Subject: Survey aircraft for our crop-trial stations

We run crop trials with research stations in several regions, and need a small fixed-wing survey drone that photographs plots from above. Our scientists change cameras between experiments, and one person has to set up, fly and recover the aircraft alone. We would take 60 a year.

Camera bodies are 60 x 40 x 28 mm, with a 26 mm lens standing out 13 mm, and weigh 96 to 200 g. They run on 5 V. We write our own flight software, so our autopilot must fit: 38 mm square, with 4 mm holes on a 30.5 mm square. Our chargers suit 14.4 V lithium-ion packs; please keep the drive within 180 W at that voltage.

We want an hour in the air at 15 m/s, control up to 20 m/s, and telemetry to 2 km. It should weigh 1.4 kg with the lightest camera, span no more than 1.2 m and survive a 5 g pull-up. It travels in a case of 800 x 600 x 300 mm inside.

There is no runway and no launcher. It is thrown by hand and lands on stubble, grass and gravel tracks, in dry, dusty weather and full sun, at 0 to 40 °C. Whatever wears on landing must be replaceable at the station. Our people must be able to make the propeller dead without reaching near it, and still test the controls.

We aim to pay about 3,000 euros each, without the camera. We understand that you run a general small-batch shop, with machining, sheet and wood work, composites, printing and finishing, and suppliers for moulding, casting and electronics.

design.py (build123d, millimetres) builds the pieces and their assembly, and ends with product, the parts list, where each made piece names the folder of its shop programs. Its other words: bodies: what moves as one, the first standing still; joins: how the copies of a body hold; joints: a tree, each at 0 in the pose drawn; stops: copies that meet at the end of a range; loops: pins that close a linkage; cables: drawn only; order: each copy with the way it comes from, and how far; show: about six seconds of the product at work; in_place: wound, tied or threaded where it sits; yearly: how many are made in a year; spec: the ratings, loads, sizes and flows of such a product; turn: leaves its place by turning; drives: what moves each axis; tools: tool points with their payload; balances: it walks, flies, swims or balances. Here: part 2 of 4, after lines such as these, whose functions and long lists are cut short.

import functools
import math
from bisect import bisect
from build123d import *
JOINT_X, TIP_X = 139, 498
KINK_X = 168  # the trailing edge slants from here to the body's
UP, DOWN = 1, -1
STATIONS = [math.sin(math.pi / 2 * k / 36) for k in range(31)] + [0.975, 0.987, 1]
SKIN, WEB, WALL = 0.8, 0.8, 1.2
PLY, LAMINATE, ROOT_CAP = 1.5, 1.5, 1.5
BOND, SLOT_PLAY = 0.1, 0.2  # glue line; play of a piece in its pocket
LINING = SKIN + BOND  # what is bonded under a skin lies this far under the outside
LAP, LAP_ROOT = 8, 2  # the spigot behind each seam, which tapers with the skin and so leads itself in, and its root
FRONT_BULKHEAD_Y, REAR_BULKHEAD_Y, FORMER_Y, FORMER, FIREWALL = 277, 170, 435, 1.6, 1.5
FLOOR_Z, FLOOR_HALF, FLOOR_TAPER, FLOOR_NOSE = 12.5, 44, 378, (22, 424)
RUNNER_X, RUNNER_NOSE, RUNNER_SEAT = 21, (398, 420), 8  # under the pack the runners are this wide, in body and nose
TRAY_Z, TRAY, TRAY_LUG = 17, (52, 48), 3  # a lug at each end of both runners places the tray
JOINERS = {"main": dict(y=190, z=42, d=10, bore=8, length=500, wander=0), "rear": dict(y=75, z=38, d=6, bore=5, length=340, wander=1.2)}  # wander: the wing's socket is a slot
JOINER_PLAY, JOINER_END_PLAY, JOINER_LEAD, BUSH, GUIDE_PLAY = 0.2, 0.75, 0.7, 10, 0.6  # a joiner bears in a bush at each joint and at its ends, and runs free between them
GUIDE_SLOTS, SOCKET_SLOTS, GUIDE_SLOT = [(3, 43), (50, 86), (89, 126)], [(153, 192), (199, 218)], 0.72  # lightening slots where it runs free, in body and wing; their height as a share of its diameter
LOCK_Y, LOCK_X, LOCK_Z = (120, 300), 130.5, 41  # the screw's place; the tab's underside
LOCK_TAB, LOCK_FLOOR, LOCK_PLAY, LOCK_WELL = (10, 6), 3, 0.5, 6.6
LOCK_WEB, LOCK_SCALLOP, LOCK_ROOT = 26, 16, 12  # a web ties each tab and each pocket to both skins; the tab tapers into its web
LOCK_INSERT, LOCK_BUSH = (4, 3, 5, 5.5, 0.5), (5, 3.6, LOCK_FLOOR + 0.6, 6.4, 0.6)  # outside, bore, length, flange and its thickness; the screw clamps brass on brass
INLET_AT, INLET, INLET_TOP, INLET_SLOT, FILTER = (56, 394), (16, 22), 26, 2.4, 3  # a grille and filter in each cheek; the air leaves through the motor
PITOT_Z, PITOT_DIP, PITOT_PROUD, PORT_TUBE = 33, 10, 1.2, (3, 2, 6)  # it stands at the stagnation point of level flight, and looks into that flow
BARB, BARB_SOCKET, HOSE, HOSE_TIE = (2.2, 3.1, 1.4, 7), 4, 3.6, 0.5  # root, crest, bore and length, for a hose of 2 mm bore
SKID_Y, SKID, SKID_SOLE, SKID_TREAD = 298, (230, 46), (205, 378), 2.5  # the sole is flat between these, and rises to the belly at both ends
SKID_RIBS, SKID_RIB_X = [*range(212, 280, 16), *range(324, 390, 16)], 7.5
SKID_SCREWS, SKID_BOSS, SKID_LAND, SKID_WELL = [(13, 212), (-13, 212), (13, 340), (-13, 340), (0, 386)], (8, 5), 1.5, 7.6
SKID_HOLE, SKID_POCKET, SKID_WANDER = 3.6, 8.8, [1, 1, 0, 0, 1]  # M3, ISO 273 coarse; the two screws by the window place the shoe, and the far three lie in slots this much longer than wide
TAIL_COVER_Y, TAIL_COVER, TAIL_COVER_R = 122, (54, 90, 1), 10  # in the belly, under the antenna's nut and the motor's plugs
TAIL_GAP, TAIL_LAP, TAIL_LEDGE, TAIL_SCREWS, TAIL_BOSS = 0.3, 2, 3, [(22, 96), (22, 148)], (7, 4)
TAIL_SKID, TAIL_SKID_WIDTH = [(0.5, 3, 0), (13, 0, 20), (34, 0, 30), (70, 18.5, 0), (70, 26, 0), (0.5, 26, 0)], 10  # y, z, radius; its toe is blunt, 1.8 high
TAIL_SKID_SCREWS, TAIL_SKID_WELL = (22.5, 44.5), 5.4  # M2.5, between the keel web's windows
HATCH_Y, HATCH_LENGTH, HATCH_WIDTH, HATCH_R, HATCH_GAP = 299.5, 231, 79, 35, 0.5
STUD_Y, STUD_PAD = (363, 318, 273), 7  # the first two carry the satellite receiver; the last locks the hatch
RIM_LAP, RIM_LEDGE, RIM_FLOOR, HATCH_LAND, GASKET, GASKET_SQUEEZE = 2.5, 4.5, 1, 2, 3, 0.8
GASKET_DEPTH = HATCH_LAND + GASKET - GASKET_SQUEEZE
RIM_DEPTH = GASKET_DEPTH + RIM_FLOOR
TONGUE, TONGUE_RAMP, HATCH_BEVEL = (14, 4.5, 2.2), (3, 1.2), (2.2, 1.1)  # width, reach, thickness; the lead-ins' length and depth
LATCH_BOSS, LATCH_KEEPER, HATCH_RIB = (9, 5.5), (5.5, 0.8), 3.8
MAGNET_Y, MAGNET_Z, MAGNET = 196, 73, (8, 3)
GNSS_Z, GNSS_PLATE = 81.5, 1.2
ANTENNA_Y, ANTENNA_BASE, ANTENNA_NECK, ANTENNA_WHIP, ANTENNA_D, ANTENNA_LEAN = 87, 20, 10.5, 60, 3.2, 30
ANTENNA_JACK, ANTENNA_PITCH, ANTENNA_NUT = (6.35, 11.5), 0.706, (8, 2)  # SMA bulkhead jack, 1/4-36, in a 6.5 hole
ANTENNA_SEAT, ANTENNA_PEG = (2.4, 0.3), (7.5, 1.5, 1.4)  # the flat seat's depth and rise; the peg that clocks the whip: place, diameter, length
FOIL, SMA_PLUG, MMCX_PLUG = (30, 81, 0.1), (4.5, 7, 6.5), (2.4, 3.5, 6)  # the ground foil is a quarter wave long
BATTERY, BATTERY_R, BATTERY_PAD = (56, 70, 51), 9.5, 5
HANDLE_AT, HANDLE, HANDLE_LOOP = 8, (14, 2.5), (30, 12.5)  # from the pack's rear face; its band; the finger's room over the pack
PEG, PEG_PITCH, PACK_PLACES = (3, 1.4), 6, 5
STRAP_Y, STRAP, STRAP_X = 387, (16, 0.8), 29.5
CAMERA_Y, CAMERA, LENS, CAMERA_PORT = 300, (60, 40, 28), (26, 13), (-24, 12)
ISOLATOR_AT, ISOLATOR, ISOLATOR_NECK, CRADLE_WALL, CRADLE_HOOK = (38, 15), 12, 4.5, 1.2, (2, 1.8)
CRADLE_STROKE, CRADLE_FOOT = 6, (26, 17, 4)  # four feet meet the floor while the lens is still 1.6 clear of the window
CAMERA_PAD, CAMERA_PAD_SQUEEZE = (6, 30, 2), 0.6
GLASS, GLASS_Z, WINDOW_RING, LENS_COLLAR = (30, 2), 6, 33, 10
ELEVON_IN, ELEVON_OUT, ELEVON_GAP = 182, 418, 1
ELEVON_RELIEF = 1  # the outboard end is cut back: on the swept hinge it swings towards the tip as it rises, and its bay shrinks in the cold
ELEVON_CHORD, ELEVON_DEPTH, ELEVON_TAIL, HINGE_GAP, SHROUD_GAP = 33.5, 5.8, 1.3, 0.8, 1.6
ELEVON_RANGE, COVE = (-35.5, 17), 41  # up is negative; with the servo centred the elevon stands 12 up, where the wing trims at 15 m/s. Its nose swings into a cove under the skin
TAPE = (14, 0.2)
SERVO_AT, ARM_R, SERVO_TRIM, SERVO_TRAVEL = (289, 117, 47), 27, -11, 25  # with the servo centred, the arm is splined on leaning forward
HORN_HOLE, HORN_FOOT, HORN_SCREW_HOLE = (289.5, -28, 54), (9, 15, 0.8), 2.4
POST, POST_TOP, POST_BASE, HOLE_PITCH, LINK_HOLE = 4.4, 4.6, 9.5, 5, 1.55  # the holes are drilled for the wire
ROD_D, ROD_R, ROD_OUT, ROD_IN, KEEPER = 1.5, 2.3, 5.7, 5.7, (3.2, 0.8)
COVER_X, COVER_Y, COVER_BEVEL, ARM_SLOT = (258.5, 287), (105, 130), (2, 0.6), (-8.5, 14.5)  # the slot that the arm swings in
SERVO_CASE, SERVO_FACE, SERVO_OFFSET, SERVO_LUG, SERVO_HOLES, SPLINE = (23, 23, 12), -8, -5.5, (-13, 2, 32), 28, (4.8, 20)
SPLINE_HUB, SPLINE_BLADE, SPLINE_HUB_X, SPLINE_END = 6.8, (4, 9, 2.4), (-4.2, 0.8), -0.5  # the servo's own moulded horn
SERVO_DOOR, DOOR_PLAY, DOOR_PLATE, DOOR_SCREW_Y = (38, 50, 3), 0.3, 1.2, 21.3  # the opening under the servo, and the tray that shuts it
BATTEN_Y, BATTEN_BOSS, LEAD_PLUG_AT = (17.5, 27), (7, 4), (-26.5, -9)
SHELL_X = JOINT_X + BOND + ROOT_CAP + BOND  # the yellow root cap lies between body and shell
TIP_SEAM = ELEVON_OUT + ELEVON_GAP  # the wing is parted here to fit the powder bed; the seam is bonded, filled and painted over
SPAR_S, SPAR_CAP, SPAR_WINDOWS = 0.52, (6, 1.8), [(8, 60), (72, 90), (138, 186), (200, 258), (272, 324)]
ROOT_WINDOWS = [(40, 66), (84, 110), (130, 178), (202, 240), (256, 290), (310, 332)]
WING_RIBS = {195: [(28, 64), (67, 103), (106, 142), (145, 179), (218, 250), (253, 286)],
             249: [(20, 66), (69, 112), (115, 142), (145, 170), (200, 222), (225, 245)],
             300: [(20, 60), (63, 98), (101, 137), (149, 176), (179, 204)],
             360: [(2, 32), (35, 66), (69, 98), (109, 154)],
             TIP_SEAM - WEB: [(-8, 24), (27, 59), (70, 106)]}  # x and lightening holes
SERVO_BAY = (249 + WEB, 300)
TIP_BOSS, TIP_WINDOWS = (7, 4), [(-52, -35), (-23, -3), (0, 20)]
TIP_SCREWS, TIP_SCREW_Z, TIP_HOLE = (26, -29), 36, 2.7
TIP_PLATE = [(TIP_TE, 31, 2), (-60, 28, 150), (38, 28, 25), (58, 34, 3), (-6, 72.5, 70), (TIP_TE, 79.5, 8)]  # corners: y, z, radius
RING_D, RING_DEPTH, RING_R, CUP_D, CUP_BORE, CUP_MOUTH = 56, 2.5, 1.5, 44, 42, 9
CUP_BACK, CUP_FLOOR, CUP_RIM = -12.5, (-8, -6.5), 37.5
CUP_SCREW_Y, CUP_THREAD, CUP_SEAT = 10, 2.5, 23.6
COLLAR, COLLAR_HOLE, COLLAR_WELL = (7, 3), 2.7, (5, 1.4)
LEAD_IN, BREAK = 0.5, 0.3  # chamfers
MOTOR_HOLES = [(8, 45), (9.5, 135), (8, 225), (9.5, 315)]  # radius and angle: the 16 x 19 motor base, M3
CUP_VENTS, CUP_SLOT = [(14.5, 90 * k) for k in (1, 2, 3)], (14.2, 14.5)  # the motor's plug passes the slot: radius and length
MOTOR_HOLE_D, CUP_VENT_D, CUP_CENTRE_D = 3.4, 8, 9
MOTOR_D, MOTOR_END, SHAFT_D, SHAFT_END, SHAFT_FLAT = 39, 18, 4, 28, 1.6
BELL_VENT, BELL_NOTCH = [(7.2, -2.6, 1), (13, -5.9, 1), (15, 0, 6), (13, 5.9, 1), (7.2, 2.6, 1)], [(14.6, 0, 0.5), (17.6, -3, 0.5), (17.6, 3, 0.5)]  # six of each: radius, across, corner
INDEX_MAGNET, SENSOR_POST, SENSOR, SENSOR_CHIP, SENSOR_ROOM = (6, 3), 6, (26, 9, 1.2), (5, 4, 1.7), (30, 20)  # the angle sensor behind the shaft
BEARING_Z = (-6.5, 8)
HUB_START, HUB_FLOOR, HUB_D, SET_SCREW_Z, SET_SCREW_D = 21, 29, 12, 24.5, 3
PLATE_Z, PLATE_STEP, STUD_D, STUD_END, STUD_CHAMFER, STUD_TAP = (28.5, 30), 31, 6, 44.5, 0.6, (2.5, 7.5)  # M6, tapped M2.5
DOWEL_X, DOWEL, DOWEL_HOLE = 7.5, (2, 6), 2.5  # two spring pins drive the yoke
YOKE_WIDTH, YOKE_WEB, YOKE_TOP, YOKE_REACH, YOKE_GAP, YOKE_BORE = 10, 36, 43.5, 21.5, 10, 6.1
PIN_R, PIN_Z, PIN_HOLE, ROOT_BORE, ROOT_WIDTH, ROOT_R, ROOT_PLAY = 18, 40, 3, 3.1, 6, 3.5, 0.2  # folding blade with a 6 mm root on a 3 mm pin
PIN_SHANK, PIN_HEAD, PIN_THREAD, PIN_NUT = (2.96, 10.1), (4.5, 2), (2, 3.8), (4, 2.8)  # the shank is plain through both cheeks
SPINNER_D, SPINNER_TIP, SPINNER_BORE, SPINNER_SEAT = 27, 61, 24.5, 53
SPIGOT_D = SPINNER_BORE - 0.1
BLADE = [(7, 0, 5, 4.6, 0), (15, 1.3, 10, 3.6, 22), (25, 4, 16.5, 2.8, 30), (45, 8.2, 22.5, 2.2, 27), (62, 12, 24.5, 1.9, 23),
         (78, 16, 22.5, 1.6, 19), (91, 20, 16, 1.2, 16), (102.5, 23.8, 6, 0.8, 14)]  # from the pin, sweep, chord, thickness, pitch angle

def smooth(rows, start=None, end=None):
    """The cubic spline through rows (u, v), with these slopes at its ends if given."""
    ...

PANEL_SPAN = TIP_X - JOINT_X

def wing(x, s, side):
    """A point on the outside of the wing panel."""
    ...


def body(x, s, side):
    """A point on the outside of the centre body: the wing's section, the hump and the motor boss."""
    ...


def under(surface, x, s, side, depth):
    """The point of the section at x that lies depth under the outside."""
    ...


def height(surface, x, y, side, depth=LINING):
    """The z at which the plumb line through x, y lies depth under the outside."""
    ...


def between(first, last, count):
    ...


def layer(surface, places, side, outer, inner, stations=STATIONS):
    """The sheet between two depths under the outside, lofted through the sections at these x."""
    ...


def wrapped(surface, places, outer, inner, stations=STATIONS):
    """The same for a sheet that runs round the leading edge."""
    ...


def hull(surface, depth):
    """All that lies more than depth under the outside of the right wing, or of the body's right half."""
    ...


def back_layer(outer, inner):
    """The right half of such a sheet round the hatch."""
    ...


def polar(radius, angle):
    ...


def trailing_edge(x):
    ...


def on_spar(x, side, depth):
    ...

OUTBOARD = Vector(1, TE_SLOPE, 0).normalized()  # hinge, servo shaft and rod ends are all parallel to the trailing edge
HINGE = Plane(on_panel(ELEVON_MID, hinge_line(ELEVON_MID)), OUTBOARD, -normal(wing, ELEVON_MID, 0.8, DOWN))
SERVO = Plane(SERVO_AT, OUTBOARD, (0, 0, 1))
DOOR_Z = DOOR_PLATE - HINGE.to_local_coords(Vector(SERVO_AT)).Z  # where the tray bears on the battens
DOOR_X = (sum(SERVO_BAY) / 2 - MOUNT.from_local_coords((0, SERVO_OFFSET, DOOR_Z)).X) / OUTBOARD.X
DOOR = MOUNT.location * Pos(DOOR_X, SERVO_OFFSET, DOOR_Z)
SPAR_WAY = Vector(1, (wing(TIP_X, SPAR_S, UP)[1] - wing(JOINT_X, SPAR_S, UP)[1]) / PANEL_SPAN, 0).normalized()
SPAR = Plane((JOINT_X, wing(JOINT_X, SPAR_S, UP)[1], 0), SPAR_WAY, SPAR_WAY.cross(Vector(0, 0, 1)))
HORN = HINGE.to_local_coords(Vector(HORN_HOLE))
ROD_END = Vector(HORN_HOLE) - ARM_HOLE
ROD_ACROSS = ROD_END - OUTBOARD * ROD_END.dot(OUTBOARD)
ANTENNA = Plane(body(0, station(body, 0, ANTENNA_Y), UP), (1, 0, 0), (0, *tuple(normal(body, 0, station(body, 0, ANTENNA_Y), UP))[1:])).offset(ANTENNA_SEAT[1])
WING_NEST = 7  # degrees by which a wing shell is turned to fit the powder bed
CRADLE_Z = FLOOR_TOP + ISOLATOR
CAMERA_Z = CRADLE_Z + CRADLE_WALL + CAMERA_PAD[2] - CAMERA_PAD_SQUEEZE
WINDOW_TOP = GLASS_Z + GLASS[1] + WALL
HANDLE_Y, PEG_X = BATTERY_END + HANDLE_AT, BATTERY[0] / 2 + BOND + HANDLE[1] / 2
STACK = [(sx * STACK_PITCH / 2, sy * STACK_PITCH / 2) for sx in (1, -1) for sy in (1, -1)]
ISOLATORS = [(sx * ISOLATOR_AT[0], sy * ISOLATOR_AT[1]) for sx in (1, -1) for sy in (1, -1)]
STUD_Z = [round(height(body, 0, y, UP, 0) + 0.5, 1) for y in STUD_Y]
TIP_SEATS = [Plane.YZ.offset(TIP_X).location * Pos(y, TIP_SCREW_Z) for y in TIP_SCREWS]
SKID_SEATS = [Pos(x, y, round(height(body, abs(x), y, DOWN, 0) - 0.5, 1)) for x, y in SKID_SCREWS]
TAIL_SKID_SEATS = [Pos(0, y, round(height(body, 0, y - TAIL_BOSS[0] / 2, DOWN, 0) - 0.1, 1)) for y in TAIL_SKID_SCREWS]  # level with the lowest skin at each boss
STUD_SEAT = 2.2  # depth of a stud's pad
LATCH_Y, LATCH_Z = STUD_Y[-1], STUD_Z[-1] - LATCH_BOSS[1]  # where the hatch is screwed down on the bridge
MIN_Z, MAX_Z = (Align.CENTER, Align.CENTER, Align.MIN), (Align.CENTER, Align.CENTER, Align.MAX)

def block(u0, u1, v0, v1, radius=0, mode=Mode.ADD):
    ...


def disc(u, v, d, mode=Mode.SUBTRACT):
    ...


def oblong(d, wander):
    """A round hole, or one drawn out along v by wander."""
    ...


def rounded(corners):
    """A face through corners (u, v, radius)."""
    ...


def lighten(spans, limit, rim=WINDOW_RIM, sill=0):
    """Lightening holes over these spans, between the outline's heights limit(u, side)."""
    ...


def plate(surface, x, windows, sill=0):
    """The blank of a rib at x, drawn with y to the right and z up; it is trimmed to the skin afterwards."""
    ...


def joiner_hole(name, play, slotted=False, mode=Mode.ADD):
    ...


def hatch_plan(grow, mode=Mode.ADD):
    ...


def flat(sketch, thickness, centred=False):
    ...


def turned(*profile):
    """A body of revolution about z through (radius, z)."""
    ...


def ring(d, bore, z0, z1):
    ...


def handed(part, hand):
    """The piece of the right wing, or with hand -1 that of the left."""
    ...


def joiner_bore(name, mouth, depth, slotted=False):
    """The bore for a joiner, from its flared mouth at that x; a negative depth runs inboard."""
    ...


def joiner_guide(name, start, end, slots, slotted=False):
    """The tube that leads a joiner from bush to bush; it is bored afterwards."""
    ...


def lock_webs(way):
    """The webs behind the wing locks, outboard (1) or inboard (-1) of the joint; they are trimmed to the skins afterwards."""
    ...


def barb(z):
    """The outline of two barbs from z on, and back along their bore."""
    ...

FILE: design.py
def make_static_tube():
    return turned((PORT_TUBE[0] / 2, 0), (PORT_TUBE[0] / 2, PORT_TUBE[2]), *barb(PORT_TUBE[2]), (BARB[2] / 2, 0))


def make_hose_tie():
    """Draws the hose down behind the first barb."""
    with BuildPart() as tie:
        Torus((BARB[1] + HOSE_TIE) / 2 - 0.1, HOSE_TIE / 2)
    return tie.part


def make_inlet_filter():
    with BuildSketch() as plan:
        RectangleRounded(INLET[0] + 2 * WALL, INLET[1] + 2 * WALL, 2)
    return flat(plan, FILTER)


def make_belly_skid():
    """The ribbed wear shoe that it slides on; five sunk screws hold it. The window is bedded in silicone against a ledge, 6 above the sole, and is pushed out with the shoe off."""
    (long, wide), (heel, toe), r = SKID, SKID_SOLE, GLASS[0] / 2
    front, back = SKID_Y + long / 2, SKID_Y - long / 2

    def shoe(tread, wall):
        with BuildPart() as part:
            with BuildSketch(Plane.YZ):
                add(rounded([(back, height(body, 0, back, DOWN, 0) + tread - 1.5, 0), (heel, tread, 60), (toe, tread, 90), (front, height(body, 0, front, DOWN, 0) + tread - 1.5, 0), (front, 12, 0), (back, 12, 0)]))
            extrude(amount=wide / 2)
            with BuildSketch():
                with Locations((0, SKID_Y)):
                    SlotOverall(long - 2 * wall - 0.2, wide - 2 * wall - 0.2, rotation=90)
            extrude(amount=12, mode=Mode.INTERSECT)
        return part.part

    with BuildPart() as hollow:
        add(shoe(SKID_TREAD, FORMER))
        with BuildSketch():
            for y in SKID_RIBS:
                block(-1, wide, y - WALL / 2, y + WALL / 2)
            block(SKID_RIB_X - WEB / 2, SKID_RIB_X + WEB / 2, back, front)
            disc(0, CAMERA_Y, WINDOW_RING + 4, Mode.ADD)
            for (x, y), wander in zip(SKID_SCREWS, SKID_WANDER):
                with Locations((abs(x), y)):
                    oblong(SKID_WELL + 2 * FORMER, wander)
        extrude(amount=12, mode=Mode.SUBTRACT)
    with BuildPart() as skid:
        add(shoe(0, 0))
        add(hollow.part, mode=Mode.SUBTRACT)
        add(layer(body, between(-5, 30, 7), DOWN, -BOND, 9, between(0.3, 0.82, 18)), mode=Mode.SUBTRACT)
        mirror(about=Plane.YZ)
        with Locations((0, CAMERA_Y)):
            Cylinder(WINDOW_RING / 2, WINDOW_TOP, align=MIN_Z)
            add(turned((0, 0), (r + 2.2, 0), (r + 0.2, 2.4), (r + 0.2, GLASS_Z + GLASS[1]), (r - 2, GLASS_Z + GLASS[1]), (r - 2, WINDOW_TOP), (0, WINDOW_TOP)), mode=Mode.SUBTRACT)
        for d, start, depth in ((SKID_POCKET, 0, SKID_BOSS[1]), (SKID_HOLE, 0, -SKID_LAND), (SKID_WELL, -SKID_LAND, -10)):
            for seat, wander in zip(SKID_SEATS, SKID_WANDER):
                with BuildSketch(Plane(seat).offset(start)):
                    oblong(d, wander)
                extrude(amount=depth, mode=Mode.SUBTRACT)
    return skid.part


def make_tail_skid():
    """Lies under the keel web and the motor socket; two sunk screws hold it. With the rotor parked it touches first up to 11.5 degrees nose up; the autopilot holds the flare to 9."""
    pocket = TAIL_BOSS[0] / 2 + 0.3
    with BuildPart() as skid:
        with BuildSketch(Plane.YZ):
            add(rounded(TAIL_SKID))
        extrude(amount=TAIL_SKID_WIDTH / 2)
        with BuildSketch(Plane.YZ):
            add(rounded([(18, 2.6, 0), (33, 2, 20), (62, 16.5, 0), (62, 26, 0), (18, 26, 0)]))
            for y in TAIL_SKID_SCREWS:
                block(y - pocket - WEB, y + pocket + WEB, 0, 30, mode=Mode.SUBTRACT)
        extrude(amount=TAIL_SKID_WIDTH / 2 - WALL, mode=Mode.SUBTRACT)
        add(layer(body, between(-4, 8, 4), DOWN, -BOND, 22, between(0.9, 1, 12)), mode=Mode.SUBTRACT)
        mirror(about=Plane.YZ)
        with Locations((0, CUP_SCREW_Y)):
            Cylinder(COLLAR[0] / 2 + SLOT_PLAY, 30, mode=Mode.SUBTRACT)
        with Locations(*TAIL_SKID_SEATS):
            Cylinder(pocket, SKID_BOSS[1], align=MIN_Z, mode=Mode.SUBTRACT)
            Cylinder(2.9 / 2, 4, mode=Mode.SUBTRACT)
            with Locations((0, 0, -SKID_LAND)):
                Cylinder(TAIL_SKID_WELL / 2, 20, align=MAX_Z, mode=Mode.SUBTRACT)
    return skid.part


def make_battery_floor():
    with BuildSketch() as plan:
        back = FRONT_BULKHEAD_Y + WEB + SLOT_PLAY
        Polygon((0, back), (FLOOR_HALF, back), (FLOOR_HALF, FLOOR_TAPER), FLOOR_NOSE, (0, FLOOR_NOSE[1]), align=None)
        with Locations((STRAP_X, STRAP_Y)):
            SlotOverall(STRAP[0] + 4, 2.5, rotation=90, mode=Mode.SUBTRACT)
        with Locations(*[(PEG_X, HANDLE_Y + (0.5 - k) * PEG_PITCH) for k in range(PACK_PLACES + 1)]):
            Rectangle(HANDLE[1] + 2 * SLOT_PLAY, PEG[0] + 2 * SLOT_PLAY, mode=Mode.SUBTRACT)
        mirror(about=Plane.YZ)
        for y0, y1 in ((326, 352), (398, 416)):
            block(-13, 13, y0, y1, 4, Mode.SUBTRACT)
        disc(0, CAMERA_Y, LENS[0] + 10)
        for x, y in ISOLATORS:
            disc(x, CAMERA_Y + y, ISOLATOR_NECK)
    return flat(plan, PLY)


def make_battery_handle():
    """Is bonded astride the pack, which is drawn back and lifted by its loop. The strap keeps its four pegs down in the floor, at one of five places."""
    (long, wall), (loop, rise), (peg, deep), x, high = HANDLE, HANDLE_LOOP, PEG, BATTERY[0] / 2 + BOND, BATTERY[2]

    def arch(grow):
        half = [(x + grow, 0, 0), (x + grow, high - 4 + grow / 3, 10 + grow), (loop / 2 + grow / 2, high + rise + grow, 8 + grow)]
        return rounded(half + [(-u, v, radius) for u, v, radius in half[::-1]])

    with BuildPart() as handle:
        with BuildSketch(Plane.XZ):
            add(arch(wall))
            add(arch(0), mode=Mode.SUBTRACT)
        extrude(amount=long / 2, both=True)
        with GridLocations(2 * PEG_X, PEG_PITCH, 2, 2):
            Box(wall, peg, deep, align=MAX_Z)
        chamfer(handle.edges().group_by(Axis.Z)[0], BREAK)
    return handle.part


def make_avionics_tray():
    with BuildSketch() as plan:
        RectangleRounded(*TRAY, 1.5)
        RectangleRounded(18, TRAY[1] - 12, 4, mode=Mode.SUBTRACT)
        with GridLocations(2 * RUNNER_X + WALL, TRAY[1], 2, 2):
            Rectangle(WALL + 2 * SLOT_PLAY, 2 * (TRAY_LUG + SLOT_PLAY), mode=Mode.SUBTRACT)
        for x, y in STACK:
            disc(x, y, 3.4)
    return flat(plan, PLY)


def make_joiner(name):
    r, bore, half = (JOINERS[name][size] / 2 for size in ("d", "bore", "length"))
    tip = r - min(JOINER_LEAD, r - bore - 0.1)
    return turned((bore, -half), (tip, -half), (r, 1.5 - half), (r, half - 1.5), (tip, half), (bore, half))


# ================================================================ Hatch

def make_hatch_gasket():
    with BuildPart() as gasket:
        with BuildSketch():
            hatch_plan(-1)
            hatch_plan(0.5 - RIM_LEDGE, Mode.SUBTRACT)
        extrude(amount=120)
        add(back_layer(GASKET_DEPTH - GASKET, GASKET_DEPTH - 0.02), mode=Mode.INTERSECT)
        mirror(about=Plane.YZ)
    return gasket.part


def hatch_bevel():
    """The lead-in under the hatch's nose, which rides up on the gasket."""
    (long, deep), wires = HATCH_BEVEL, []
    centre = Vector(HATCH_WIDTH / 2 - HATCH_R, HATCH_Y + HATCH_LENGTH / 2 - HATCH_R)
    for angle in between(100, 0, 10):
        spots = [(centre + Vector(*polar(HATCH_R + out, angle)), depth) for out, depth in ((-1.2 * long, HATCH_LAND + 0.2 * deep), (0.3 * long, HATCH_LAND - 1.3 * deep), (0.3 * long, HATCH_LAND + 1))]
        wires.append(Wire.make_polygon([(spot.X, spot.Y, height(body, spot.X, spot.Y, UP, depth)) for spot, depth in spots]))
    return Solid.make_loft(wires)


def make_hatch():
    """Hooks under the rim with a tongue in front, and is locked by the rear stud, a captive screw; a magnet keeps its tail down."""
    lip, (wide, reach, thick), (ramp, drop) = HATCH_Y + HATCH_LENGTH / 2 - RIM_LEDGE, TONGUE, TONGUE_RAMP
    tip = lip + reach
    slope = [Vector(x, y, height(body, x, y, UP, RIM_DEPTH + depth)) for x, y, depth in ((0, tip - ramp, 0.1), (wide / 2, tip - ramp, 0.1), (0, tip, 0.1 + drop))]
    with BuildPart() as tongue:
        with BuildSketch():
            block(-wide / 2, wide / 2, lip - 7, tip, 2)
        extrude(amount=120)
        add(back_layer(RIM_DEPTH + 0.1, RIM_DEPTH + 0.1 + thick), mode=Mode.INTERSECT)
        split(bisect_by=Plane(slope[0], z_dir=(slope[1] - slope[0]).cross(slope[2] - slope[0])), keep=Keep.BOTTOM)
    with BuildPart() as root:
        with BuildSketch():
            block(-6, 6, lip - 6, lip - 2, 1)
        extrude(amount=120)
        add(back_layer(SKIN / 2, RIM_DEPTH + 0.7), mode=Mode.INTERSECT)
    with BuildPart() as pod:
        with Locations((0, MAGNET_Y, MAGNET_Z + BOND)):
            Cylinder(MAGNET[0] / 2 + 1.5, 12, align=MIN_Z)
        with Locations((0, LATCH_Y, LATCH_Z)):
            Cylinder(LATCH_BOSS[0] / 2, 12, align=MIN_Z)
        add(back_layer(SKIN / 2, 16), mode=Mode.INTERSECT)
    with BuildPart() as rib:
        with BuildSketch():
            block(-1, HATCH_WIDTH / 2 - RIM_LEDGE - 0.8, LATCH_Y - WALL / 2 - 2, LATCH_Y + WALL / 2 - 2)
        extrude(amount=120)
        add(back_layer(SKIN / 2, HATCH_RIB), mode=Mode.INTERSECT)
    with BuildPart() as hollow:
        with BuildSketch():
            hatch_plan(-RIM_LEDGE - 1)
        extrude(amount=120)
        add(back_layer(SKIN, 4), mode=Mode.INTERSECT)
    with BuildPart() as hatch:
        with BuildSketch():
            hatch_plan(0)
        extrude(amount=120)
        add(back_layer(0, HATCH_LAND), mode=Mode.INTERSECT)
        add([hollow.part, hatch_bevel()], mode=Mode.SUBTRACT)
        add([root.part, tongue.part, pod.part, rib.part])
        mirror(about=Plane.YZ)
        with Locations(*[(0, y, z) for y, z in zip(STUD_Y, STUD_Z)]):
            Cylinder(STUD_PAD / 2, STUD_SEAT, align=MAX_Z)
            Cylinder(3.4 / 2, 16, mode=Mode.SUBTRACT)
        with Locations((0, LATCH_Y, LATCH_Z)):
            Cylinder(LATCH_KEEPER[0] / 2 + 0.3, LATCH_KEEPER[1] + 0.4, align=MIN_Z, mode=Mode.SUBTRACT)
        with Locations((0, MAGNET_Y, MAGNET_Z)):
            Cylinder(MAGNET[0] / 2 + BOND, MAGNET[1], align=MIN_Z, mode=Mode.SUBTRACT)
    return hatch.part


def make_gnss_tray():
    """Hangs from the first two studs, and carries the satellite receiver."""
    front, back = STUD_Y[:2]
    with BuildPart() as tray:
        with BuildSketch(Plane.XY.offset(GNSS_Z)):
            block(-4.5, 4.5, back - 4.5, front + 4.5, 4)
            block(-11, 11, back + 10, front - 10, 3)
        extrude(amount=GNSS_PLATE)
        for y, z in zip((front, back), STUD_Z):
            with Locations((0, y, z - STUD_SEAT)):
                Cylinder(STUD_PAD / 2, z - STUD_SEAT - GNSS_Z, align=MAX_Z)
                Cylinder(4 / 2, 40, mode=Mode.SUBTRACT)  # M3 heat-set insert
    return tray.part


def make_antenna():
    """A soft whip; the SMA jack under its base goes through the skin, and a peg keeps it leaning aft."""
    lean, (d, long) = ANTENNA_LEAN - ANTENNA.z_dir.get_angle(Vector(0, 0, 1)), ANTENNA_JACK
    with BuildPart() as antenna:
        with BuildSketch(Plane.XZ):
            with BuildLine():
                Polyline((ANTENNA_D / 2 + 0.3, ANTENNA_NECK), (0, ANTENNA_NECK), (0, -long), (d / 2, -long), (d / 2, 0), (ANTENNA_BASE / 2, 0), (ANTENNA_BASE / 2, 1), (7, 1.6))
                ThreePointArc((7, 1.6), (3.4, 5.2), (ANTENNA_D / 2 + 0.3, ANTENNA_NECK))
            make_face()
        revolve(axis=Axis.Z)
        with Locations(Pos(0, 0, ANTENNA_NECK) * Rot(lean, 0, 0)):
            Sphere(ANTENNA_D / 2 + 0.4)
            Cylinder(ANTENNA_D / 2, ANTENNA_WHIP, align=MIN_Z)
        fillet(antenna.edges().filter_by(GeomType.CIRCLE).sort_by(Axis.Z)[-1], 1)
        with Locations((0, ANTENNA_PEG[0])):
            Cylinder(ANTENNA_PEG[1] / 2, ANTENNA_PEG[2], align=MAX_Z)
    return antenna.part


def make_ground_foil():
    """Is stuck under the skin and over the antenna's seat, where the jack's nut clamps it."""
    (wide, long, thick), seat = FOIL, ANTENNA_SEAT[0]
    lining = lambda outer, inner: layer(body, between(0, 20, 4), UP, outer, inner, between(0.78, 0.94, 12))
    with BuildPart() as foil:
        with Locations(ANTENNA):
            Cylinder(ANTENNA_BASE / 2 + BOND + thick, seat + thick, align=MAX_Z)
        add(lining(LINING + thick / 2, 6), mode=Mode.INTERSECT)
        add(lining(LINING, LINING + thick))
        with Locations(ANTENNA):
            Cylinder(ANTENNA_BASE / 2 + BOND, seat, align=MAX_Z, mode=Mode.SUBTRACT)
            Cylinder(6.5 / 2, 4 * seat, mode=Mode.SUBTRACT)
        with BuildSketch():
            block(-wide / 2, wide / 2, TAIL_COVER_Y - long / 2, TAIL_COVER_Y + long / 2)
        extrude(amount=120, mode=Mode.INTERSECT)
        mirror(about=Plane.YZ)
    return foil.part


def make_antenna_plug():
    """A right-angle SMA plug, whose cable leaves along y; the jack's end lies at z = 0."""
    thread_long, nut, cube = SMA_PLUG
    with BuildPart() as plug:
        with BuildSketch(Plane.XY.offset(thread_long)):
            RegularPolygon(ANTENNA_NUT[0] / 2, 6, major_radius=False)
        extrude(amount=-nut)
        Cylinder(ANTENNA_JACK[0] / 2, thread_long, align=MIN_Z, mode=Mode.SUBTRACT)
        with Locations((0, 0, thread_long - nut - cube / 2)):
            Box(cube, cube, cube)
            Cylinder(1.5, 1.5 * cube, rotation=(-90, 0, 0), align=MIN_Z)
    return plug.part


# ================================================================ Wing panel

def slant_line(x):
    """The trailing edge between the joint and the kink."""
    return trailing_edge(KINK_X) * (x - JOINT_X) / (KINK_X - JOINT_X)


def arm_slot():
    with BuildPart() as slot:
        with BuildSketch(SERVO):
            block(-POST / 2 - 0.6, POST / 2 + 0.6, *ARM_SLOT, 1)
        extrude(amount=30)
    return slot.part


def wing_plan(wall):
    """The wing from above, less the slant beside the joint; with a wall, the room inside it."""
    Polygon((JOINT_X, 400), (JOINT_X, wall * 1.3), (KINK_X + 20, slant_line(KINK_X + 20) + wall * 1.3), (KINK_X + 20, -120), (TIP_X + 1, -120), (TIP_X + 1, 400), align=None)


def elevon_bay(wall):
    """The notch for the elevon, with the cove under the skin into which its nose swings; with a wall."""
    lip, (lean, rise) = SHROUD_GAP - HINGE_GAP / 2, polar(1, 90 - COVE)
    foot, roof = HINGE_GAP / 2 + wall / rise, ELEVON_DEPTH + 0.4
    with BuildPart() as bay:
        with BuildSketch(HINGE * Plane.YZ):
            if wall:
                Polygon((-60, -3), (foot - 3 * lean / rise, -3), (foot + 12 * lean / rise, 12), (-60, 12), align=None)
            else:
                Polygon((-60, -3), (foot, -3), (foot, 0), (foot + roof * lean / rise, roof), (lip, roof), (lip, 12), (-60, 12), align=None)
        extrude(amount=PANEL_SPAN, both=True)
        split(bisect_by=Plane.YZ.offset(ELEVON_IN - ELEVON_GAP - wall))
        split(bisect_by=Plane.YZ.offset(TIP_SEAM + wall), keep=Keep.BOTTOM)
    return bay.part

def wing_frame():
    """What is grown into the wing: ribs, the capped spar, the joiners' sockets, the webs behind the lock tabs and the battens for the servo tray."""
    run, along = lambda x: (x - JOINT_X) / SPAR_WAY.X, lambda u: JOINT_X + u * SPAR_WAY.X
    cap = lambda u, side: on_spar(along(u), side, SPAR_CAP[1]).Z
    end, bay = run(TIP_SEAM - WEB - SPAR_CAP[0] / 2), (SERVO_BAY[1] - SERVO_BAY[0] + WEB) / 2
    with BuildPart() as frame:
        with BuildSketch(Plane.YZ.offset(SHELL_X - WALL)):
            plate(wing, SHELL_X, ROOT_WINDOWS)
        extrude(amount=2 * WALL)
        for x, windows in WING_RIBS.items():
            with BuildSketch(Plane.YZ.offset(x)):
                plate(wing, x, windows)
            extrude(amount=WEB)
        with BuildSketch(Plane.YZ.offset(TIP_X - WALL)):
            plate(wing, TIP_X, TIP_WINDOWS)
        extrude(amount=2 * WALL)
        with Locations(*TIP_SEATS):
            Cylinder(TIP_BOSS[0] / 2, TIP_BOSS[1], align=MAX_Z)
        with BuildSketch(SPAR):
            block(0, run(TIP_SEAM - WEB / 2), 0, 120)
            lighten(SPAR_WINDOWS, cap, rim=2.5)
        extrude(amount=WEB / 2, both=True)
        with BuildSketch(SPAR):
            block(0, end, 0, 120)
            Polygon((0, cap(0, DOWN)), (end, cap(end, DOWN)), (end, cap(end, UP)), (0, cap(0, UP)), align=None, mode=Mode.SUBTRACT)
        extrude(amount=SPAR_CAP[0] / 2, both=True)
        for name, joiner in JOINERS.items():
            add(joiner_guide(name, SHELL_X, joiner["length"] / 2 + JOINER_END_PLAY + WALL, SOCKET_SLOTS if name == "main" else [], slotted=True))
        with BuildSketch(DOOR):
            for end in (1, -1):
                Polygon(*[((side * bay + end * y * OUTBOARD.Y) / OUTBOARD.X, end * y) for side, ys in ((end, BATTEN_Y), (-end, BATTEN_Y[::-1])) for y in ys], align=None)
        extrude(amount=WALL, both=True, dir=HINGE.z_dir)
        with Locations(*[DOOR * Pos(0, end * DOOR_SCREW_Y) for end in (1, -1)]):
            Cylinder(BATTEN_BOSS[0] / 2, BATTEN_BOSS[1], align=MIN_Z)
        add(lock_webs(1))
    return frame.part


@functools.cache
def wing_body():
    """The whole right wing: a closed skin over its frame, open only at the root and the tip."""
    with BuildPart() as room:
        add(hull(wing, SKIN))
        with BuildSketch():
            wing_plan(WEB)
        extrude(amount=120, mode=Mode.INTERSECT)
        add([wing_frame(), elevon_bay(WEB)], mode=Mode.SUBTRACT)
    with BuildPart() as panel:
        add(hull(wing, 0))
        with BuildSketch():
            wing_plan(0)
        extrude(amount=120, mode=Mode.INTERSECT)
        add([room.part, elevon_bay(0)], mode=Mode.SUBTRACT)
    return panel.part


@functools.cache
def inner_wing():
    """With the two lock tabs at its root, and the spigot for the tip shell."""
    wide, high = LOCK_TAB
    with BuildPart() as spigot:
        add(wrapped(wing, (TIP_SEAM - WEB / 2, TIP_SEAM + LAP), LINING, LINING + SKIN, between(0, 0.82, 24)))
    with BuildPart() as tabs:
        with BuildSketch(Plane.XY.offset(LOCK_Z)):
            half = [(LOCK_X - 5.5, wide / 2), (SHELL_X + WALL + 1, wide / 2), (SHELL_X + WALL + LOCK_ROOT, WALL)]
            with Locations(*[(0, y) for y in LOCK_Y]):
                Polygon(*[(x, -y) for x, y in half], *half[::-1], align=None)
        extrude(amount=high)
        chamfer(tabs.edges().group_by(Axis.X)[0], 1)
        with Locations(*[(LOCK_X, y, LOCK_Z) for y in LOCK_Y]):
            Cylinder(LOCK_INSERT[0] / 2, high, align=MIN_Z, mode=Mode.SUBTRACT)  # M3 flanged heat-set insert
            Cylinder(LOCK_INSERT[3] / 2 + SLOT_PLAY, LOCK_INSERT[4], align=MIN_Z, mode=Mode.SUBTRACT)
    with BuildPart() as openings:
        for name, joiner in JOINERS.items():
            add(joiner_bore(name, SHELL_X, joiner["length"] / 2 + JOINER_END_PLAY - SHELL_X, slotted=True))
            with Locations(Plane.YZ.offset(joiner["length"] / 2).location * Pos(joiner["y"], joiner["z"])):
                Cylinder(joiner["bore"] / 2 - 0.4, 6)
        with BuildSketch(DOOR):
            RectangleRounded(*SERVO_DOOR)
        extrude(amount=-2 * DOOR_PLATE)
        with Locations(*[DOOR * Pos(0, end * DOOR_SCREW_Y) for end in (1, -1)]):
            Cylinder(3.5 / 2, BATTEN_BOSS[1], align=MIN_Z)  # M2.5 heat-set insert
        with BuildSketch(Plane.XY.offset(SERVO_AT[2])):
            block(COVER_X[0] + 2, COVER_X[1] - 5, COVER_Y[0] + 2, COVER_Y[1] - 2, 1)
        extrude(amount=30)
        add(arm_slot())
    with BuildPart() as shell:
        add(wing_body())
        split(bisect_by=Plane.YZ.offset(TIP_SEAM), keep=Keep.BOTTOM)
        add([spigot.part, tabs.part])
        add(openings.part, mode=Mode.SUBTRACT)
    with BuildPart() as nested:
        add(shell.part, rotation=(0, 0, WING_NEST))
    return nested.part


@functools.cache
def wing_tip():
    """Its end rib takes the tip plate's inserts."""
    with BuildPart() as shell:
        add(wing_body())
        split(bisect_by=Plane.YZ.offset(TIP_SEAM + BOND))
        with Locations(*TIP_SEATS):
            Cylinder(3.5 / 2, TIP_BOSS[1], align=MAX_Z, mode=Mode.SUBTRACT)  # M2.5 heat-set insert
    return shell.part


def make_right_wing_shell():
    return handed(inner_wing(), 1)


def make_left_wing_shell():
    return handed(inner_wing(), -1)


def make_right_tip_shell():
    return handed(wing_tip(), 1)


def make_left_tip_shell():
    return handed(wing_tip(), -1)


def make_root_cap():
    """The yellow rib on the wing's root."""
    points = [under(wing, JOINT_X, s, side, 0) for side, stations in ((DOWN, STATIONS[-3:0:-1]), (UP, STATIONS[:-2])) for s in stations]
    with BuildSketch() as outline:
        with BuildLine():
            edge = Spline(*[(point.Y, point.Z) for point in points])
            Line(edge @ 1, edge @ 0)
        make_face()
        block(0, 400, 0, 120, mode=Mode.INTERSECT)
        lighten([(30, 66), (84, 166), (172, 244), (250, 290), (294, 330)], lambda y, side: height(wing, JOINT_X, y, side, 0), rim=4)
        joiner_hole("rear", JOINER_PLAY + 2 * JOINER_LEAD, slotted=True, mode=Mode.SUBTRACT)
        block(LOCK_Y[1] - 6, LOCK_Y[1] + 6, LOCK_Z - 1, LOCK_Z + LOCK_TAB[1] + 1, 1, Mode.SUBTRACT)
    return flat(outline, ROOT_CAP)


def make_tip_plate():
    with BuildSketch() as outline:
        add(rounded(TIP_PLATE))
        for y in TIP_SCREWS:
            disc(y, TIP_SCREW_Z, TIP_HOLE)
    return flat(outline, LAMINATE)


# ================================================================ Elevon and linkage

ELEVON_SECTION = [(-ELEVON_CHORD, 0), (-HINGE_GAP / 2, 0), (-HINGE_GAP / 2, ELEVON_DEPTH), (-ELEVON_CHORD, ELEVON_TAIL)]
ELEVON_LENGTH = (ELEVON_OUT - ELEVON_IN) / OUTBOARD.X
ELEVON_ENDS = (-ELEVON_LENGTH / 2, ELEVON_LENGTH / 2 - ELEVON_RELIEF)  # inboard and outboard, along the hinge
ELEVON_TAPER = (ELEVON_DEPTH - ELEVON_TAIL) / (ELEVON_SECTION[2][0] + ELEVON_CHORD)


def elevon_top(y):
    return ELEVON_TAIL + ELEVON_TAPER * (y + ELEVON_CHORD)


def elevon(hand):
    with BuildPart() as strip:
        with BuildSketch(Plane.YZ):
            Polygon(*ELEVON_SECTION, align=None)
        extrude(amount=ELEVON_LENGTH, both=True)
        for end, keep in zip(ELEVON_ENDS, (Keep.TOP, Keep.BOTTOM)):
            split(bisect_by=Plane((end, 0, 0), z_dir=(OUTBOARD.X, -OUTBOARD.Y, 0)), keep=keep)
        with Locations((HORN.X, HORN.Y)):
            Cylinder(HORN_SCREW_HOLE / 2, 20, mode=Mode.SUBTRACT)
    return handed(strip.part, hand)


def make_right_elevon():
    return elevon(1)


def make_left_elevon():
    return elevon(-1)


def make_hinge_tape():
    with BuildSketch() as plan:
        RectangleRounded(round(ELEVON_LENGTH) - 5, TAPE[0], 1)
    return flat(plan, TAPE[1], centred=True)


def post(top, foot):
    """The tapered post of arm and horn, from z = foot to its highest hole at z = top."""
    Polygon((-POST_BASE / 2, foot), (POST_BASE / 2, foot), (POST_TOP / 2, top + 2.2), (-POST_TOP / 2, top + 2.2), align=None)
    for k in range(3):
        disc(0, top - k * HOLE_PITCH, LINK_HOLE)


def make_horn():
    """The origin lies under its screw, on the elevon's underside."""
    seat = Plane((0, 0, elevon_top(HORN.Y)), (1, 0, 0), (0, -ELEVON_TAPER, 1))
    with BuildPart() as horn:
        with BuildSketch(Plane.YZ):
            post(HORN.Z, elevon_top(HORN.Y) - 1)
        extrude(amount=POST / 2, both=True)
        fillet(horn.faces().sort_by(Axis.Z)[-1].edges().filter_by(Axis.X), 1)
        split(bisect_by=seat)
        with BuildSketch(seat):
            RectangleRounded(*HORN_FOOT[:2], 0.5)
        extrude(amount=HORN_FOOT[2])
        Cylinder(1.8 / 2, 9.5, align=MIN_Z, mode=Mode.SUBTRACT)
    return horn.part


def make_horn_plate():
    with BuildPart() as plate:
        with BuildSketch():
            RectangleRounded(12, 8, 1.5)
            disc(0, 0, HORN_SCREW_HOLE)
        extrude(amount=-1)
    return plate.part


def spline_horn_plan(grow):
    Circle(SPLINE_HUB / 2 + grow)
    block(-SPLINE_BLADE[0] / 2 - grow, SPLINE_BLADE[0] / 2 + grow, 0, SPLINE_BLADE[1] + grow, 1)


def make_servo_arm():
    """Is bonded over the servo's own horn, and held by its screw. The origin is on the servo's shaft, which runs along x."""
    with BuildPart() as arm:
        with BuildSketch(Plane.YZ):
            Circle(POST_BASE / 2)
            block(-POST_BASE / 2, POST_BASE / 2, 0, 10)
            post(ARM_R, 10)
            disc(0, 0, 2.4)
        extrude(amount=POST / 2, both=True)
        fillet(arm.faces().sort_by(Axis.Z)[-1].edges().filter_by(Axis.X), 1)
        with BuildSketch(Plane.YZ.offset(SPLINE_HUB_X[1])):
            spline_horn_plan(BOND)
        extrude(amount=-POST, mode=Mode.SUBTRACT)
    return arm.part


def spline_section(play=0):
    """The micro servo's standard output spline: 4.8 mm, 20 teeth."""
    d, teeth = SPLINE
    Polygon(*[polar(d / 2 + play - 0.3 * (k % 2), 90 + 180 / teeth * k) for k in range(2 * teeth)], align=None)


def make_spline_horn():
    """The single-armed moulded horn that comes with the servo."""
    back, front = SPLINE_HUB_X
    with BuildPart() as horn:
        with BuildSketch(Plane.YZ.offset(front)):
            spline_horn_plan(0)
        extrude(amount=-SPLINE_BLADE[2])
        with BuildSketch(Plane.YZ.offset(front)):
            Circle(SPLINE_HUB / 2)
        extrude(amount=back - front)
        with BuildSketch(Plane.YZ.offset(back)):
            spline_section(0.01)
        extrude(amount=SPLINE_END - back, mode=Mode.SUBTRACT)
        Cylinder(2.2 / 2, 20, rotation=(0, 90, 0), mode=Mode.SUBTRACT)
    return horn.part


def make_servo_case():
    (deep, long, thick), (lug_x, lug, lug_span) = SERVO_CASE, SERVO_LUG
    with BuildPart() as case:
        with BuildSketch(Plane.YZ.offset(SERVO_FACE)):
            block(SERVO_OFFSET - long / 2, SERVO_OFFSET + long / 2, -thick / 2, thick / 2, 1)
        extrude(amount=-deep)
        with BuildSketch(Plane.YZ.offset(SERVO_FACE)):
            Circle(thick / 2 - 0.3)
            disc(-6, 0, 5.5, Mode.ADD)
        extrude(amount=3.5)
        with BuildSketch(Plane.YZ.offset(lug_x)):
            block(SERVO_OFFSET - lug_span / 2, SERVO_OFFSET + lug_span / 2, -thick / 2 + 0.5, thick / 2 - 0.5, 1)
            for end in (1, -1):
                disc(SERVO_OFFSET + end * SERVO_HOLES / 2, 0, 2.4)
        extrude(amount=lug)
        with BuildSketch(Plane.YZ.offset(SERVO_FACE - 4)):
            Circle(SPLINE[0] / 2 + 0.03)
        extrude(amount=10, mode=Mode.SUBTRACT)
    return case.part


def make_servo_output():
    with BuildPart() as shaft:
        with BuildSketch(Plane.YZ.offset(SERVO_FACE - 4)):
            Circle(SPLINE[0] / 2)
        extrude(amount=SPLINE_HUB_X[0] - 0.1 - SERVO_FACE + 4)
        with BuildSketch(Plane.YZ.offset(SPLINE_END)):
            spline_section()
        extrude(amount=SPLINE_HUB_X[0] - 0.1 - SPLINE_END)
        with BuildSketch(Plane.YZ.offset(SPLINE_END)):
            Circle(1)
        extrude(amount=-5.5, mode=Mode.SUBTRACT)
    return shaft.part


def make_servo_tray():
    """Shuts the opening in the panel, and comes out of it with servo, arm and plug; a post stands behind each of the servo's lugs."""
    (wide, long, radius), lug, shaft = SERVO_DOOR, SERVO_LUG[0] - DOOR_X, -DOOR_Z
    with BuildPart() as tray:
        with BuildSketch():
            RectangleRounded(wide - 2 * DOOR_PLAY, long - 2 * DOOR_PLAY, radius - DOOR_PLAY)
            for end in (1, -1):
                disc(0, end * DOOR_SCREW_Y, 2.9)
        extrude(amount=-DOOR_PLATE)
        with BuildSketch():
            block(lug - 1.2, lug, -SERVO_HOLES / 2, SERVO_HOLES / 2)
        extrude(amount=shaft - SERVO_CASE[2] / 2 - SLOT_PLAY)
        for end in (1, -1):
            y = end * SERVO_HOLES / 2
            with BuildSketch():
                block(lug - 6, lug, y - end * 2.2, y + end * 2.6)
            extrude(amount=shaft + 3)
            with Locations(Pos(lug, y, shaft) * Rot(0, 90, 0)):
                Cylinder(1.8 / 2, 6, align=MAX_Z, mode=Mode.SUBTRACT)
    return tray.part


@functools.cache
def servo_cover():
    """A raised plate with a bevelled border."""
    patch = lambda outer, inner: layer(wing, (COVER_X[0] - 5, COVER_X[1] + 5), UP, outer, inner, between(0.54, 0.76, 8))
    (inset, rise), (x0, x1), (y0, y1) = COVER_BEVEL, COVER_X, COVER_Y
    outline = lambda inset, depth: Wire.make_polygon([(x, y, height(wing, x, y, UP, depth)) for x, y in ((x0 + inset, y0 + inset), (x1 - inset, y0 + inset), (x1 - inset, y1 - inset), (x0 + inset, y1 - inset))])
    with BuildPart() as spigot:
        with BuildSketch():
            block(x0 + 2.3, x1 - 5.3, y0 + 2.3, y1 - 2.3, 1)
        extrude(amount=80)
        add(patch(-0.4, SKIN), mode=Mode.INTERSECT)
    with BuildPart() as cover:
        add(Solid.make_loft([outline(0, 2), outline(0, -SKIN), outline(2 * inset, -SKIN - 2 * rise)], ruled=True))
        add(patch(-SKIN - rise, -BOND / 2), mode=Mode.INTERSECT)
        add(spigot.part)
        add(arm_slot(), mode=Mode.SUBTRACT)
    return cover.part


def make_right_servo_cover():
    return handed(servo_cover(), 1)


def make_left_servo_cover():
    return handed(servo_cover(), -1)


ROD_ALONG, ROD_BACK = ROD_END.dot(OUTBOARD), ROD_ACROSS.length
ROD_PATH = [(-ROD_IN, 0), (ROD_OUT, 0), (ROD_ALONG + ROD_OUT + 1, -ROD_BACK), (ROD_ALONG - ROD_IN, -ROD_BACK)]


def make_pushrod():
    with BuildPart() as rod:
        with BuildLine():
            FilletPolyline(*ROD_PATH, radius=ROD_R)
        with BuildSketch(Plane.YZ.offset(-ROD_IN)):
            Circle(ROD_D / 2)
        sweep()
    return rod.part


def make_rod_keeper():
    return ring(KEEPER[0], ROD_D - 0.08, -KEEPER[1] / 2, KEEPER[1] / 2)


# ================================================================ Motor and propeller

def make_motor_cup():
    """The yellow ring, and the cup behind it in which the motor stands."""
    r, bore, (floor_back, floor) = CUP_D / 2, CUP_BORE / 2, CUP_FLOOR
    with BuildPart() as cup:
        add(turned((CUP_CENTRE_D / 2, floor_back), (CUP_RIM / 2, floor_back), (CUP_RIM / 2, CUP_BACK), (r - LEAD_IN, CUP_BACK), (r, CUP_BACK + LEAD_IN), (r, 0),
                   (RING_D / 2, 0), (RING_D / 2, RING_DEPTH), (r, RING_DEPTH), (r, CUP_MOUTH - BREAK), (r - BREAK, CUP_MOUTH),
                   (bore, CUP_MOUTH), (bore, floor), (CUP_CENTRE_D / 2, floor)))
        fillet(cup.edges().filter_by(GeomType.CIRCLE).group_by(SortBy.RADIUS)[-1].sort_by(Axis.Z)[-1], RING_R)
        with BuildSketch(Plane.XY.offset(floor)):
            for hole in MOTOR_HOLES:
                disc(*polar(*hole), MOTOR_HOLE_D, Mode.ADD)
            for hole in CUP_VENTS:
                disc(*polar(*hole), CUP_VENT_D, Mode.ADD)
            with Locations((CUP_SLOT[0], 0)):
                SlotOverall(CUP_SLOT[1], CUP_VENT_D, rotation=90)
        extrude(amount=floor_back - floor, mode=Mode.SUBTRACT)
        with Locations((0, 0, -CUP_SCREW_Y)):
            Cylinder(CUP_THREAD / 2, RING_D, rotation=(90, 0, 0), mode=Mode.SUBTRACT)
    return cup.part


def make_screw_collar():
    (d, high), (well, seat) = COLLAR, COLLAR_WELL
    return turned((COLLAR_HOLE / 2, 0), (d / 2, 0), (d / 2, high - BREAK), (d / 2 - BREAK, high), (well / 2, high), (well / 2, seat), (COLLAR_HOLE / 2, seat))


def make_motor_stator():
    """Base, bearing tube and twelve wound teeth."""
    foot = CUP_FLOOR[1]
    with BuildPart() as stator:
        add(turned((4.5, foot), (12.5, foot), (12.5, foot + 4.5), (6, foot + 4.5), (6, 1), (8, 1), (8, 11), (6, 11), (6, 12), (4.5, 12),
                   (4.5, BEARING_Z[1]), (3.5, BEARING_Z[1]), (3.5, BEARING_Z[0] + 4), (4.5, BEARING_Z[0] + 4)))
        with PolarLocations(12, 12):
            with Locations((-0.5, 0, 6)):
                Box(8, 2, 10)
            with Locations((3.3, 0, 6)):
                Box(1, 6.4, 10)
        with BuildSketch(*[Plane.YZ.rotated((0, 0, 30 * k)).offset(9) for k in range(12)]):
            with Locations((0, 6)):
                SlotOverall(15, 4.4, rotation=90)
        extrude(amount=5.5)
        with Locations(*[(*polar(*hole), foot) for hole in MOTOR_HOLES]):
            Cylinder(1.5, 4.5, align=MIN_Z, mode=Mode.SUBTRACT)
    return stator.part


def make_motor_can():
    """The flux ring with its fourteen magnets."""
    with BuildPart() as can:
        add(ring(MOTOR_D, MOTOR_D - 2.4, -1, MOTOR_END - 2.5))
        with PolarLocations(17.4, 14):
            with Locations((0, 0, 6)):
                Box(2, 5.6, 11)
    return can.part


def make_motor_rotor():
    """The vented end bell on its shaft, which has a flat for the hub's set screw."""
    r, rim, inner, shaft = MOTOR_D / 2, MOTOR_END - 2.5, BEARING_Z[1] + 4, (SHAFT_D - 0.02) / 2
    with BuildPart() as rotor:
        add(turned((0, CUP_FLOOR[1] - 1.5), (2.8, CUP_FLOOR[1] - 1.5), (2.8, CUP_FLOOR[1]), (shaft, CUP_FLOOR[1]), (shaft, inner), (2.8, inner), (2.8, inner + 1), (6, inner + 1),
                   (6, rim), (r, rim), (r, MOTOR_END - 0.8), (r - 0.8, MOTOR_END), (6, MOTOR_END), (5, HUB_START), (shaft, HUB_START), (shaft, SHAFT_END - 0.3), (shaft - 0.3, SHAFT_END), (0, SHAFT_END)))
        with BuildSketch(Plane.XY.offset(rim)):
            with PolarLocations(0, 6):
                add(rounded(BELL_VENT))
            with PolarLocations(0, 6, 30):
                add(rounded(BELL_NOTCH))
        extrude(amount=4, mode=Mode.SUBTRACT)
        with Locations((0, SHAFT_FLAT + 1, SHAFT_END)):
            Box(SHAFT_D, 2, SHAFT_END - HUB_START - 1, align=MAX_Z, mode=Mode.SUBTRACT)
    return rotor.part


def make_motor_bearing():
    return ring(9, SHAFT_D, 0, 4)  # 684ZZ


def make_rotor_sensor():
    """Reads the magnet on the shaft's end, so that the controller can park the propeller. It stands on two of the motor's holes, 19 apart."""
    with BuildPart() as sensor:
        with BuildSketch():
            RectangleRounded(*SENSOR[:2], 3)
            for end in (1, -1):
                disc(end * MOTOR_HOLES[1][0], 0, 3.2)
        extrude(amount=-SENSOR[2])
        Box(*SENSOR_CHIP, align=MIN_Z)
    return sensor.part


def make_propeller_hub():
    """Set-screwed to the shaft; its stud holds the yoke, and its spigot centres the spinner."""
    (back, front), stud, (tap, tap_depth) = PLATE_Z, STUD_D / 2, STUD_TAP
    with BuildPart() as hub:
        add(turned((SHAFT_D / 2 + BREAK, HUB_START), (HUB_D / 2 - LEAD_IN, HUB_START), (HUB_D / 2, HUB_START + LEAD_IN), (HUB_D / 2, back), (SPINNER_D / 2, back), (SPINNER_D / 2, front),
                   (SPIGOT_D / 2, front), (SPIGOT_D / 2, PLATE_STEP - BREAK), (SPIGOT_D / 2 - BREAK, PLATE_STEP), (stud, PLATE_STEP), (stud, STUD_END - STUD_CHAMFER), (stud - STUD_CHAMFER, STUD_END),
                   (tap / 2, STUD_END), (tap / 2, STUD_END - tap_depth), (0, STUD_END - tap_depth), (0, HUB_FLOOR), (SHAFT_D / 2, HUB_FLOOR), (SHAFT_D / 2, HUB_START + BREAK)))
        with Locations((DOWEL_X, 0, back), (-DOWEL_X, 0, back)):
            Cylinder(DOWEL[0] / 2, DOWEL[1], align=MIN_Z, mode=Mode.SUBTRACT)
        with Locations((0, 0, SET_SCREW_Z)):
            Cylinder(SET_SCREW_D / 2, HUB_D, rotation=(-90, 0, 0), align=MIN_Z, mode=Mode.SUBTRACT)
    return hub.part


YOKE_STOP = PIN_R - ROOT_R - 0.3  # the end of a fork, which stops the blade both folded and open
YOKE_OUTLINE = [(0, PLATE_STEP, 0), (12, PLATE_STEP, 3), (YOKE_REACH, PIN_Z - 2, 3.5), (YOKE_REACH, YOKE_TOP, 3.5), (YOKE_GAP, YOKE_TOP, 0.5), (YOKE_GAP, YOKE_WEB, 2.5), (0, YOKE_WEB, 0)]  # x, z, radius


def make_yoke():
    with BuildPart() as yoke:
        with BuildSketch(Plane.XZ):
            add(rounded(YOKE_OUTLINE))
            disc(PIN_R, PIN_Z, PIN_HOLE)
        extrude(amount=YOKE_WIDTH / 2, both=True)
        with BuildSketch():
            block(YOKE_STOP, YOKE_REACH + 1, -(ROOT_WIDTH + ROOT_PLAY) / 2, (ROOT_WIDTH + ROOT_PLAY) / 2)
        extrude(amount=YOKE_TOP, mode=Mode.SUBTRACT)
        with Locations((DOWEL_X, 0, PLATE_STEP)):
            Cylinder(DOWEL_HOLE / 2, YOKE_TOP - PLATE_STEP, align=MIN_Z, mode=Mode.SUBTRACT)
        mirror(about=Plane.YZ)
        with Locations((0, 0, PLATE_STEP)):
            Cylinder(YOKE_BORE / 2, 10, align=MIN_Z, mode=Mode.SUBTRACT)
    return yoke.part


SPINNER_OUTSIDE = [(SPINNER_D / 2, PLATE_Z[1]), (12.4, 44), (8.2, 55), (2.8, SPINNER_TIP)]  # arcs run through these: radius, z
SPINNER_ARCS = [90, 28, 22]
SPINNER_INSIDE = [(SPINNER_BORE / 2, PLATE_Z[1]), (SPINNER_BORE / 2, 35), (11.3, 44), (9, 51)]
SPINNER_HOLE, SPINNER_WELL, SPINNER_SLOT = 2.7, 5, (YOKE_WIDTH + 0.4, YOKE_TOP + 0.5)  # for the screw and its head; for the yoke: width, top


def make_spinner():
    with BuildPart() as spinner:
        with BuildSketch(Plane.XZ):
            with BuildLine():
                for a, b, radius in zip(SPINNER_OUTSIDE, SPINNER_OUTSIDE[1:], SPINNER_ARCS):
                    RadiusArc(a, b, -radius)
                Polyline(SPINNER_OUTSIDE[0], *SPINNER_INSIDE, (SPINNER_HOLE / 2, SPINNER_INSIDE[-1][1]), (SPINNER_HOLE / 2, SPINNER_SEAT),
                         (SPINNER_WELL / 2, SPINNER_SEAT), (SPINNER_WELL / 2, SPINNER_TIP), SPINNER_OUTSIDE[-1])
            make_face()
        revolve(axis=Axis.Z)
        with Locations((0, 0, SPINNER_SLOT[1])):
            Box(2 * SPINNER_D, SPINNER_SLOT[0], 20, align=MAX_Z, mode=Mode.SUBTRACT)
    return spinner.part


def make_blade():
    """Pivots about y at the origin, and lies along z; the square heel of its root is the stop when it opens."""
    sweep_y, chord, thick, pitch = (smooth([(row[0], row[k]) for row in BLADE]) for k in range(1, 5))
    with BuildPart() as aerofoil:
        for z in between(BLADE[0][0], BLADE[-1][0], 20):
            with BuildSketch(Plane.XY.offset(z)):
                with Locations((0, sweep_y(z))):
                    Ellipse(chord(z) / 2, thick(z) / 2, rotation=90 + pitch(z))
        loft()
    with BuildPart() as blade:
        with BuildSketch(Plane.XZ):
            add(rounded([(-ROOT_R, -ROOT_R, 0), (ROOT_R, -ROOT_R, ROOT_R), (ROOT_R, 5, 0), (2.4, 10.5, 0), (-2.4, 10.5, 0), (-ROOT_R, 5, 0)]))
            disc(0, 0, ROOT_BORE)
        extrude(amount=ROOT_WIDTH / 2, both=True)
        add(aerofoil.part)
    return blade.part


def make_shoulder_screw(long, head, high):
    """A blade's pin, whose nut seats on the shoulder and leaves the fork free; or a damper's, which seats on its spacer."""
    d, (thread_d, thread_long) = PIN_SHANK[0], PIN_THREAD
    end = -long - thread_long
    with BuildPart() as pin:
        add(turned((0, end), (thread_d / 2 - 0.25, end), (thread_d / 2, end + 0.25), (thread_d / 2, -long), (d / 2 - 0.1, -long), (d / 2, 0.1 - long), (d / 2, 0),
                   (head / 2, 0), (head / 2, high - 0.2), (head / 2 - 0.2, high), (0, high)))
        with BuildSketch(Plane.XY.offset(high)):
            RegularPolygon(1, 6, major_radius=False)
        extrude(amount=-0.7 * high, mode=Mode.SUBTRACT)
    return pin.part


# ================================================================ Equipment

def make_camera_cradle():
    """Rides on four isolators, and bottoms on four feet; two hooks snap over the camera, and hold it down on two foam pads."""
    (wide, long, high), wall, (arm, barb), (foot_x, foot_y, foot) = CAMERA, CRADLE_WALL, CRADLE_HOOK, CRADLE_FOOT
    x, y, top = wide / 2 + SLOT_PLAY, long / 2 + SLOT_PLAY, CAMERA_Z - CRADLE_Z + high
    with BuildPart() as cradle:
        with BuildSketch():
            RectangleRounded(2 * (x + wall), 2 * (y + wall), 4)
        extrude(amount=7.5)
        with BuildSketch(Plane.XY.offset(wall)):
            RectangleRounded(2 * x, 2 * y, 3)
        extrude(amount=7.5, mode=Mode.SUBTRACT)
        with BuildSketch():
            for ear_x, ear_y in ISOLATORS:
                block(math.copysign(x, ear_x), ear_x + math.copysign(4.5, ear_x), ear_y - 4.5, ear_y + 4.5, 2)
                disc(ear_x, ear_y, ISOLATOR_NECK)
        extrude(amount=wall)
        with BuildSketch(Plane.XZ):
            Polygon((x, 0), (x + arm, 0), (x + arm, top + 5), (x + 0.3, top + 5), (x - barb, top + 0.8), (x - barb, top), (x, top), align=None)
            mirror(about=Plane.YZ)
        extrude(amount=6, both=True)
        with BuildSketch():
            RectangleRounded(wide - 14, long - 10, 8)
        extrude(amount=wall, mode=Mode.SUBTRACT)
        with GridLocations(2 * foot_x, 2 * foot_y, 2, 2):
            Cylinder(foot / 2, ISOLATOR - CRADLE_STROKE, align=MAX_Z)
    return cradle.part


def make_camera_pad():
    with BuildSketch() as plan:
        RectangleRounded(*CAMERA_PAD[:2], 1)
    return flat(plan, CAMERA_PAD[2])


def make_lens_collar():
    """Stands on the window's ring and wipes the lens barrel, so that nothing from the bay settles on the glass."""
    with BuildSketch() as plan:
        Circle(WINDOW_RING / 2)
        disc(0, 0, LENS[0] - 0.4)
    return flat(plan, LENS_COLLAR)


def make_isolator():
    neck, top = ISOLATOR_NECK / 2, ISOLATOR + CRADLE_WALL
    return turned((1, -PLY - 1), (neck + 0.2, -PLY - 1), (neck + 0.6, -PLY), (neck, -PLY), (neck, 0), (3.6, 0), (4.5, 2), (4.5, ISOLATOR - 2), (3.6, ISOLATOR),
                  (neck, ISOLATOR), (neck, top), (neck + 0.6, top), (neck + 0.2, top + 1), (1, top + 1))


def make_camera():
    with BuildPart() as camera:
        with BuildSketch():
            RectangleRounded(*CAMERA[:2], 3)
        extrude(amount=CAMERA[2])
        add(turned((0, 0), (0, 1.5 - LENS[1]), (9, 1.5 - LENS[1]), (11, -LENS[1]), (LENS[0] / 2, -LENS[1]), (LENS[0] / 2, -4), (LENS[0] / 2 + 1, -4), (LENS[0] / 2 + 1, 0)))
        with Locations((*CAMERA_PORT, CAMERA[2])):
            Box(9, 5, 2, align=MIN_Z)
    return camera.part


def make_battery():
    """Eight 18650 cells in rows of three, two and three."""
    wide, long, high = BATTERY
    with BuildPart() as pack:
        with BuildSketch(Plane.XZ):
            block(-wide / 2, wide / 2, 0, high, BATTERY_R)
        extrude(amount=long / 2, both=True)
        fillet(pack.edges().group_by(Axis.Y)[0] + pack.edges().group_by(Axis.Y)[-1], 1.5)
    return pack.part
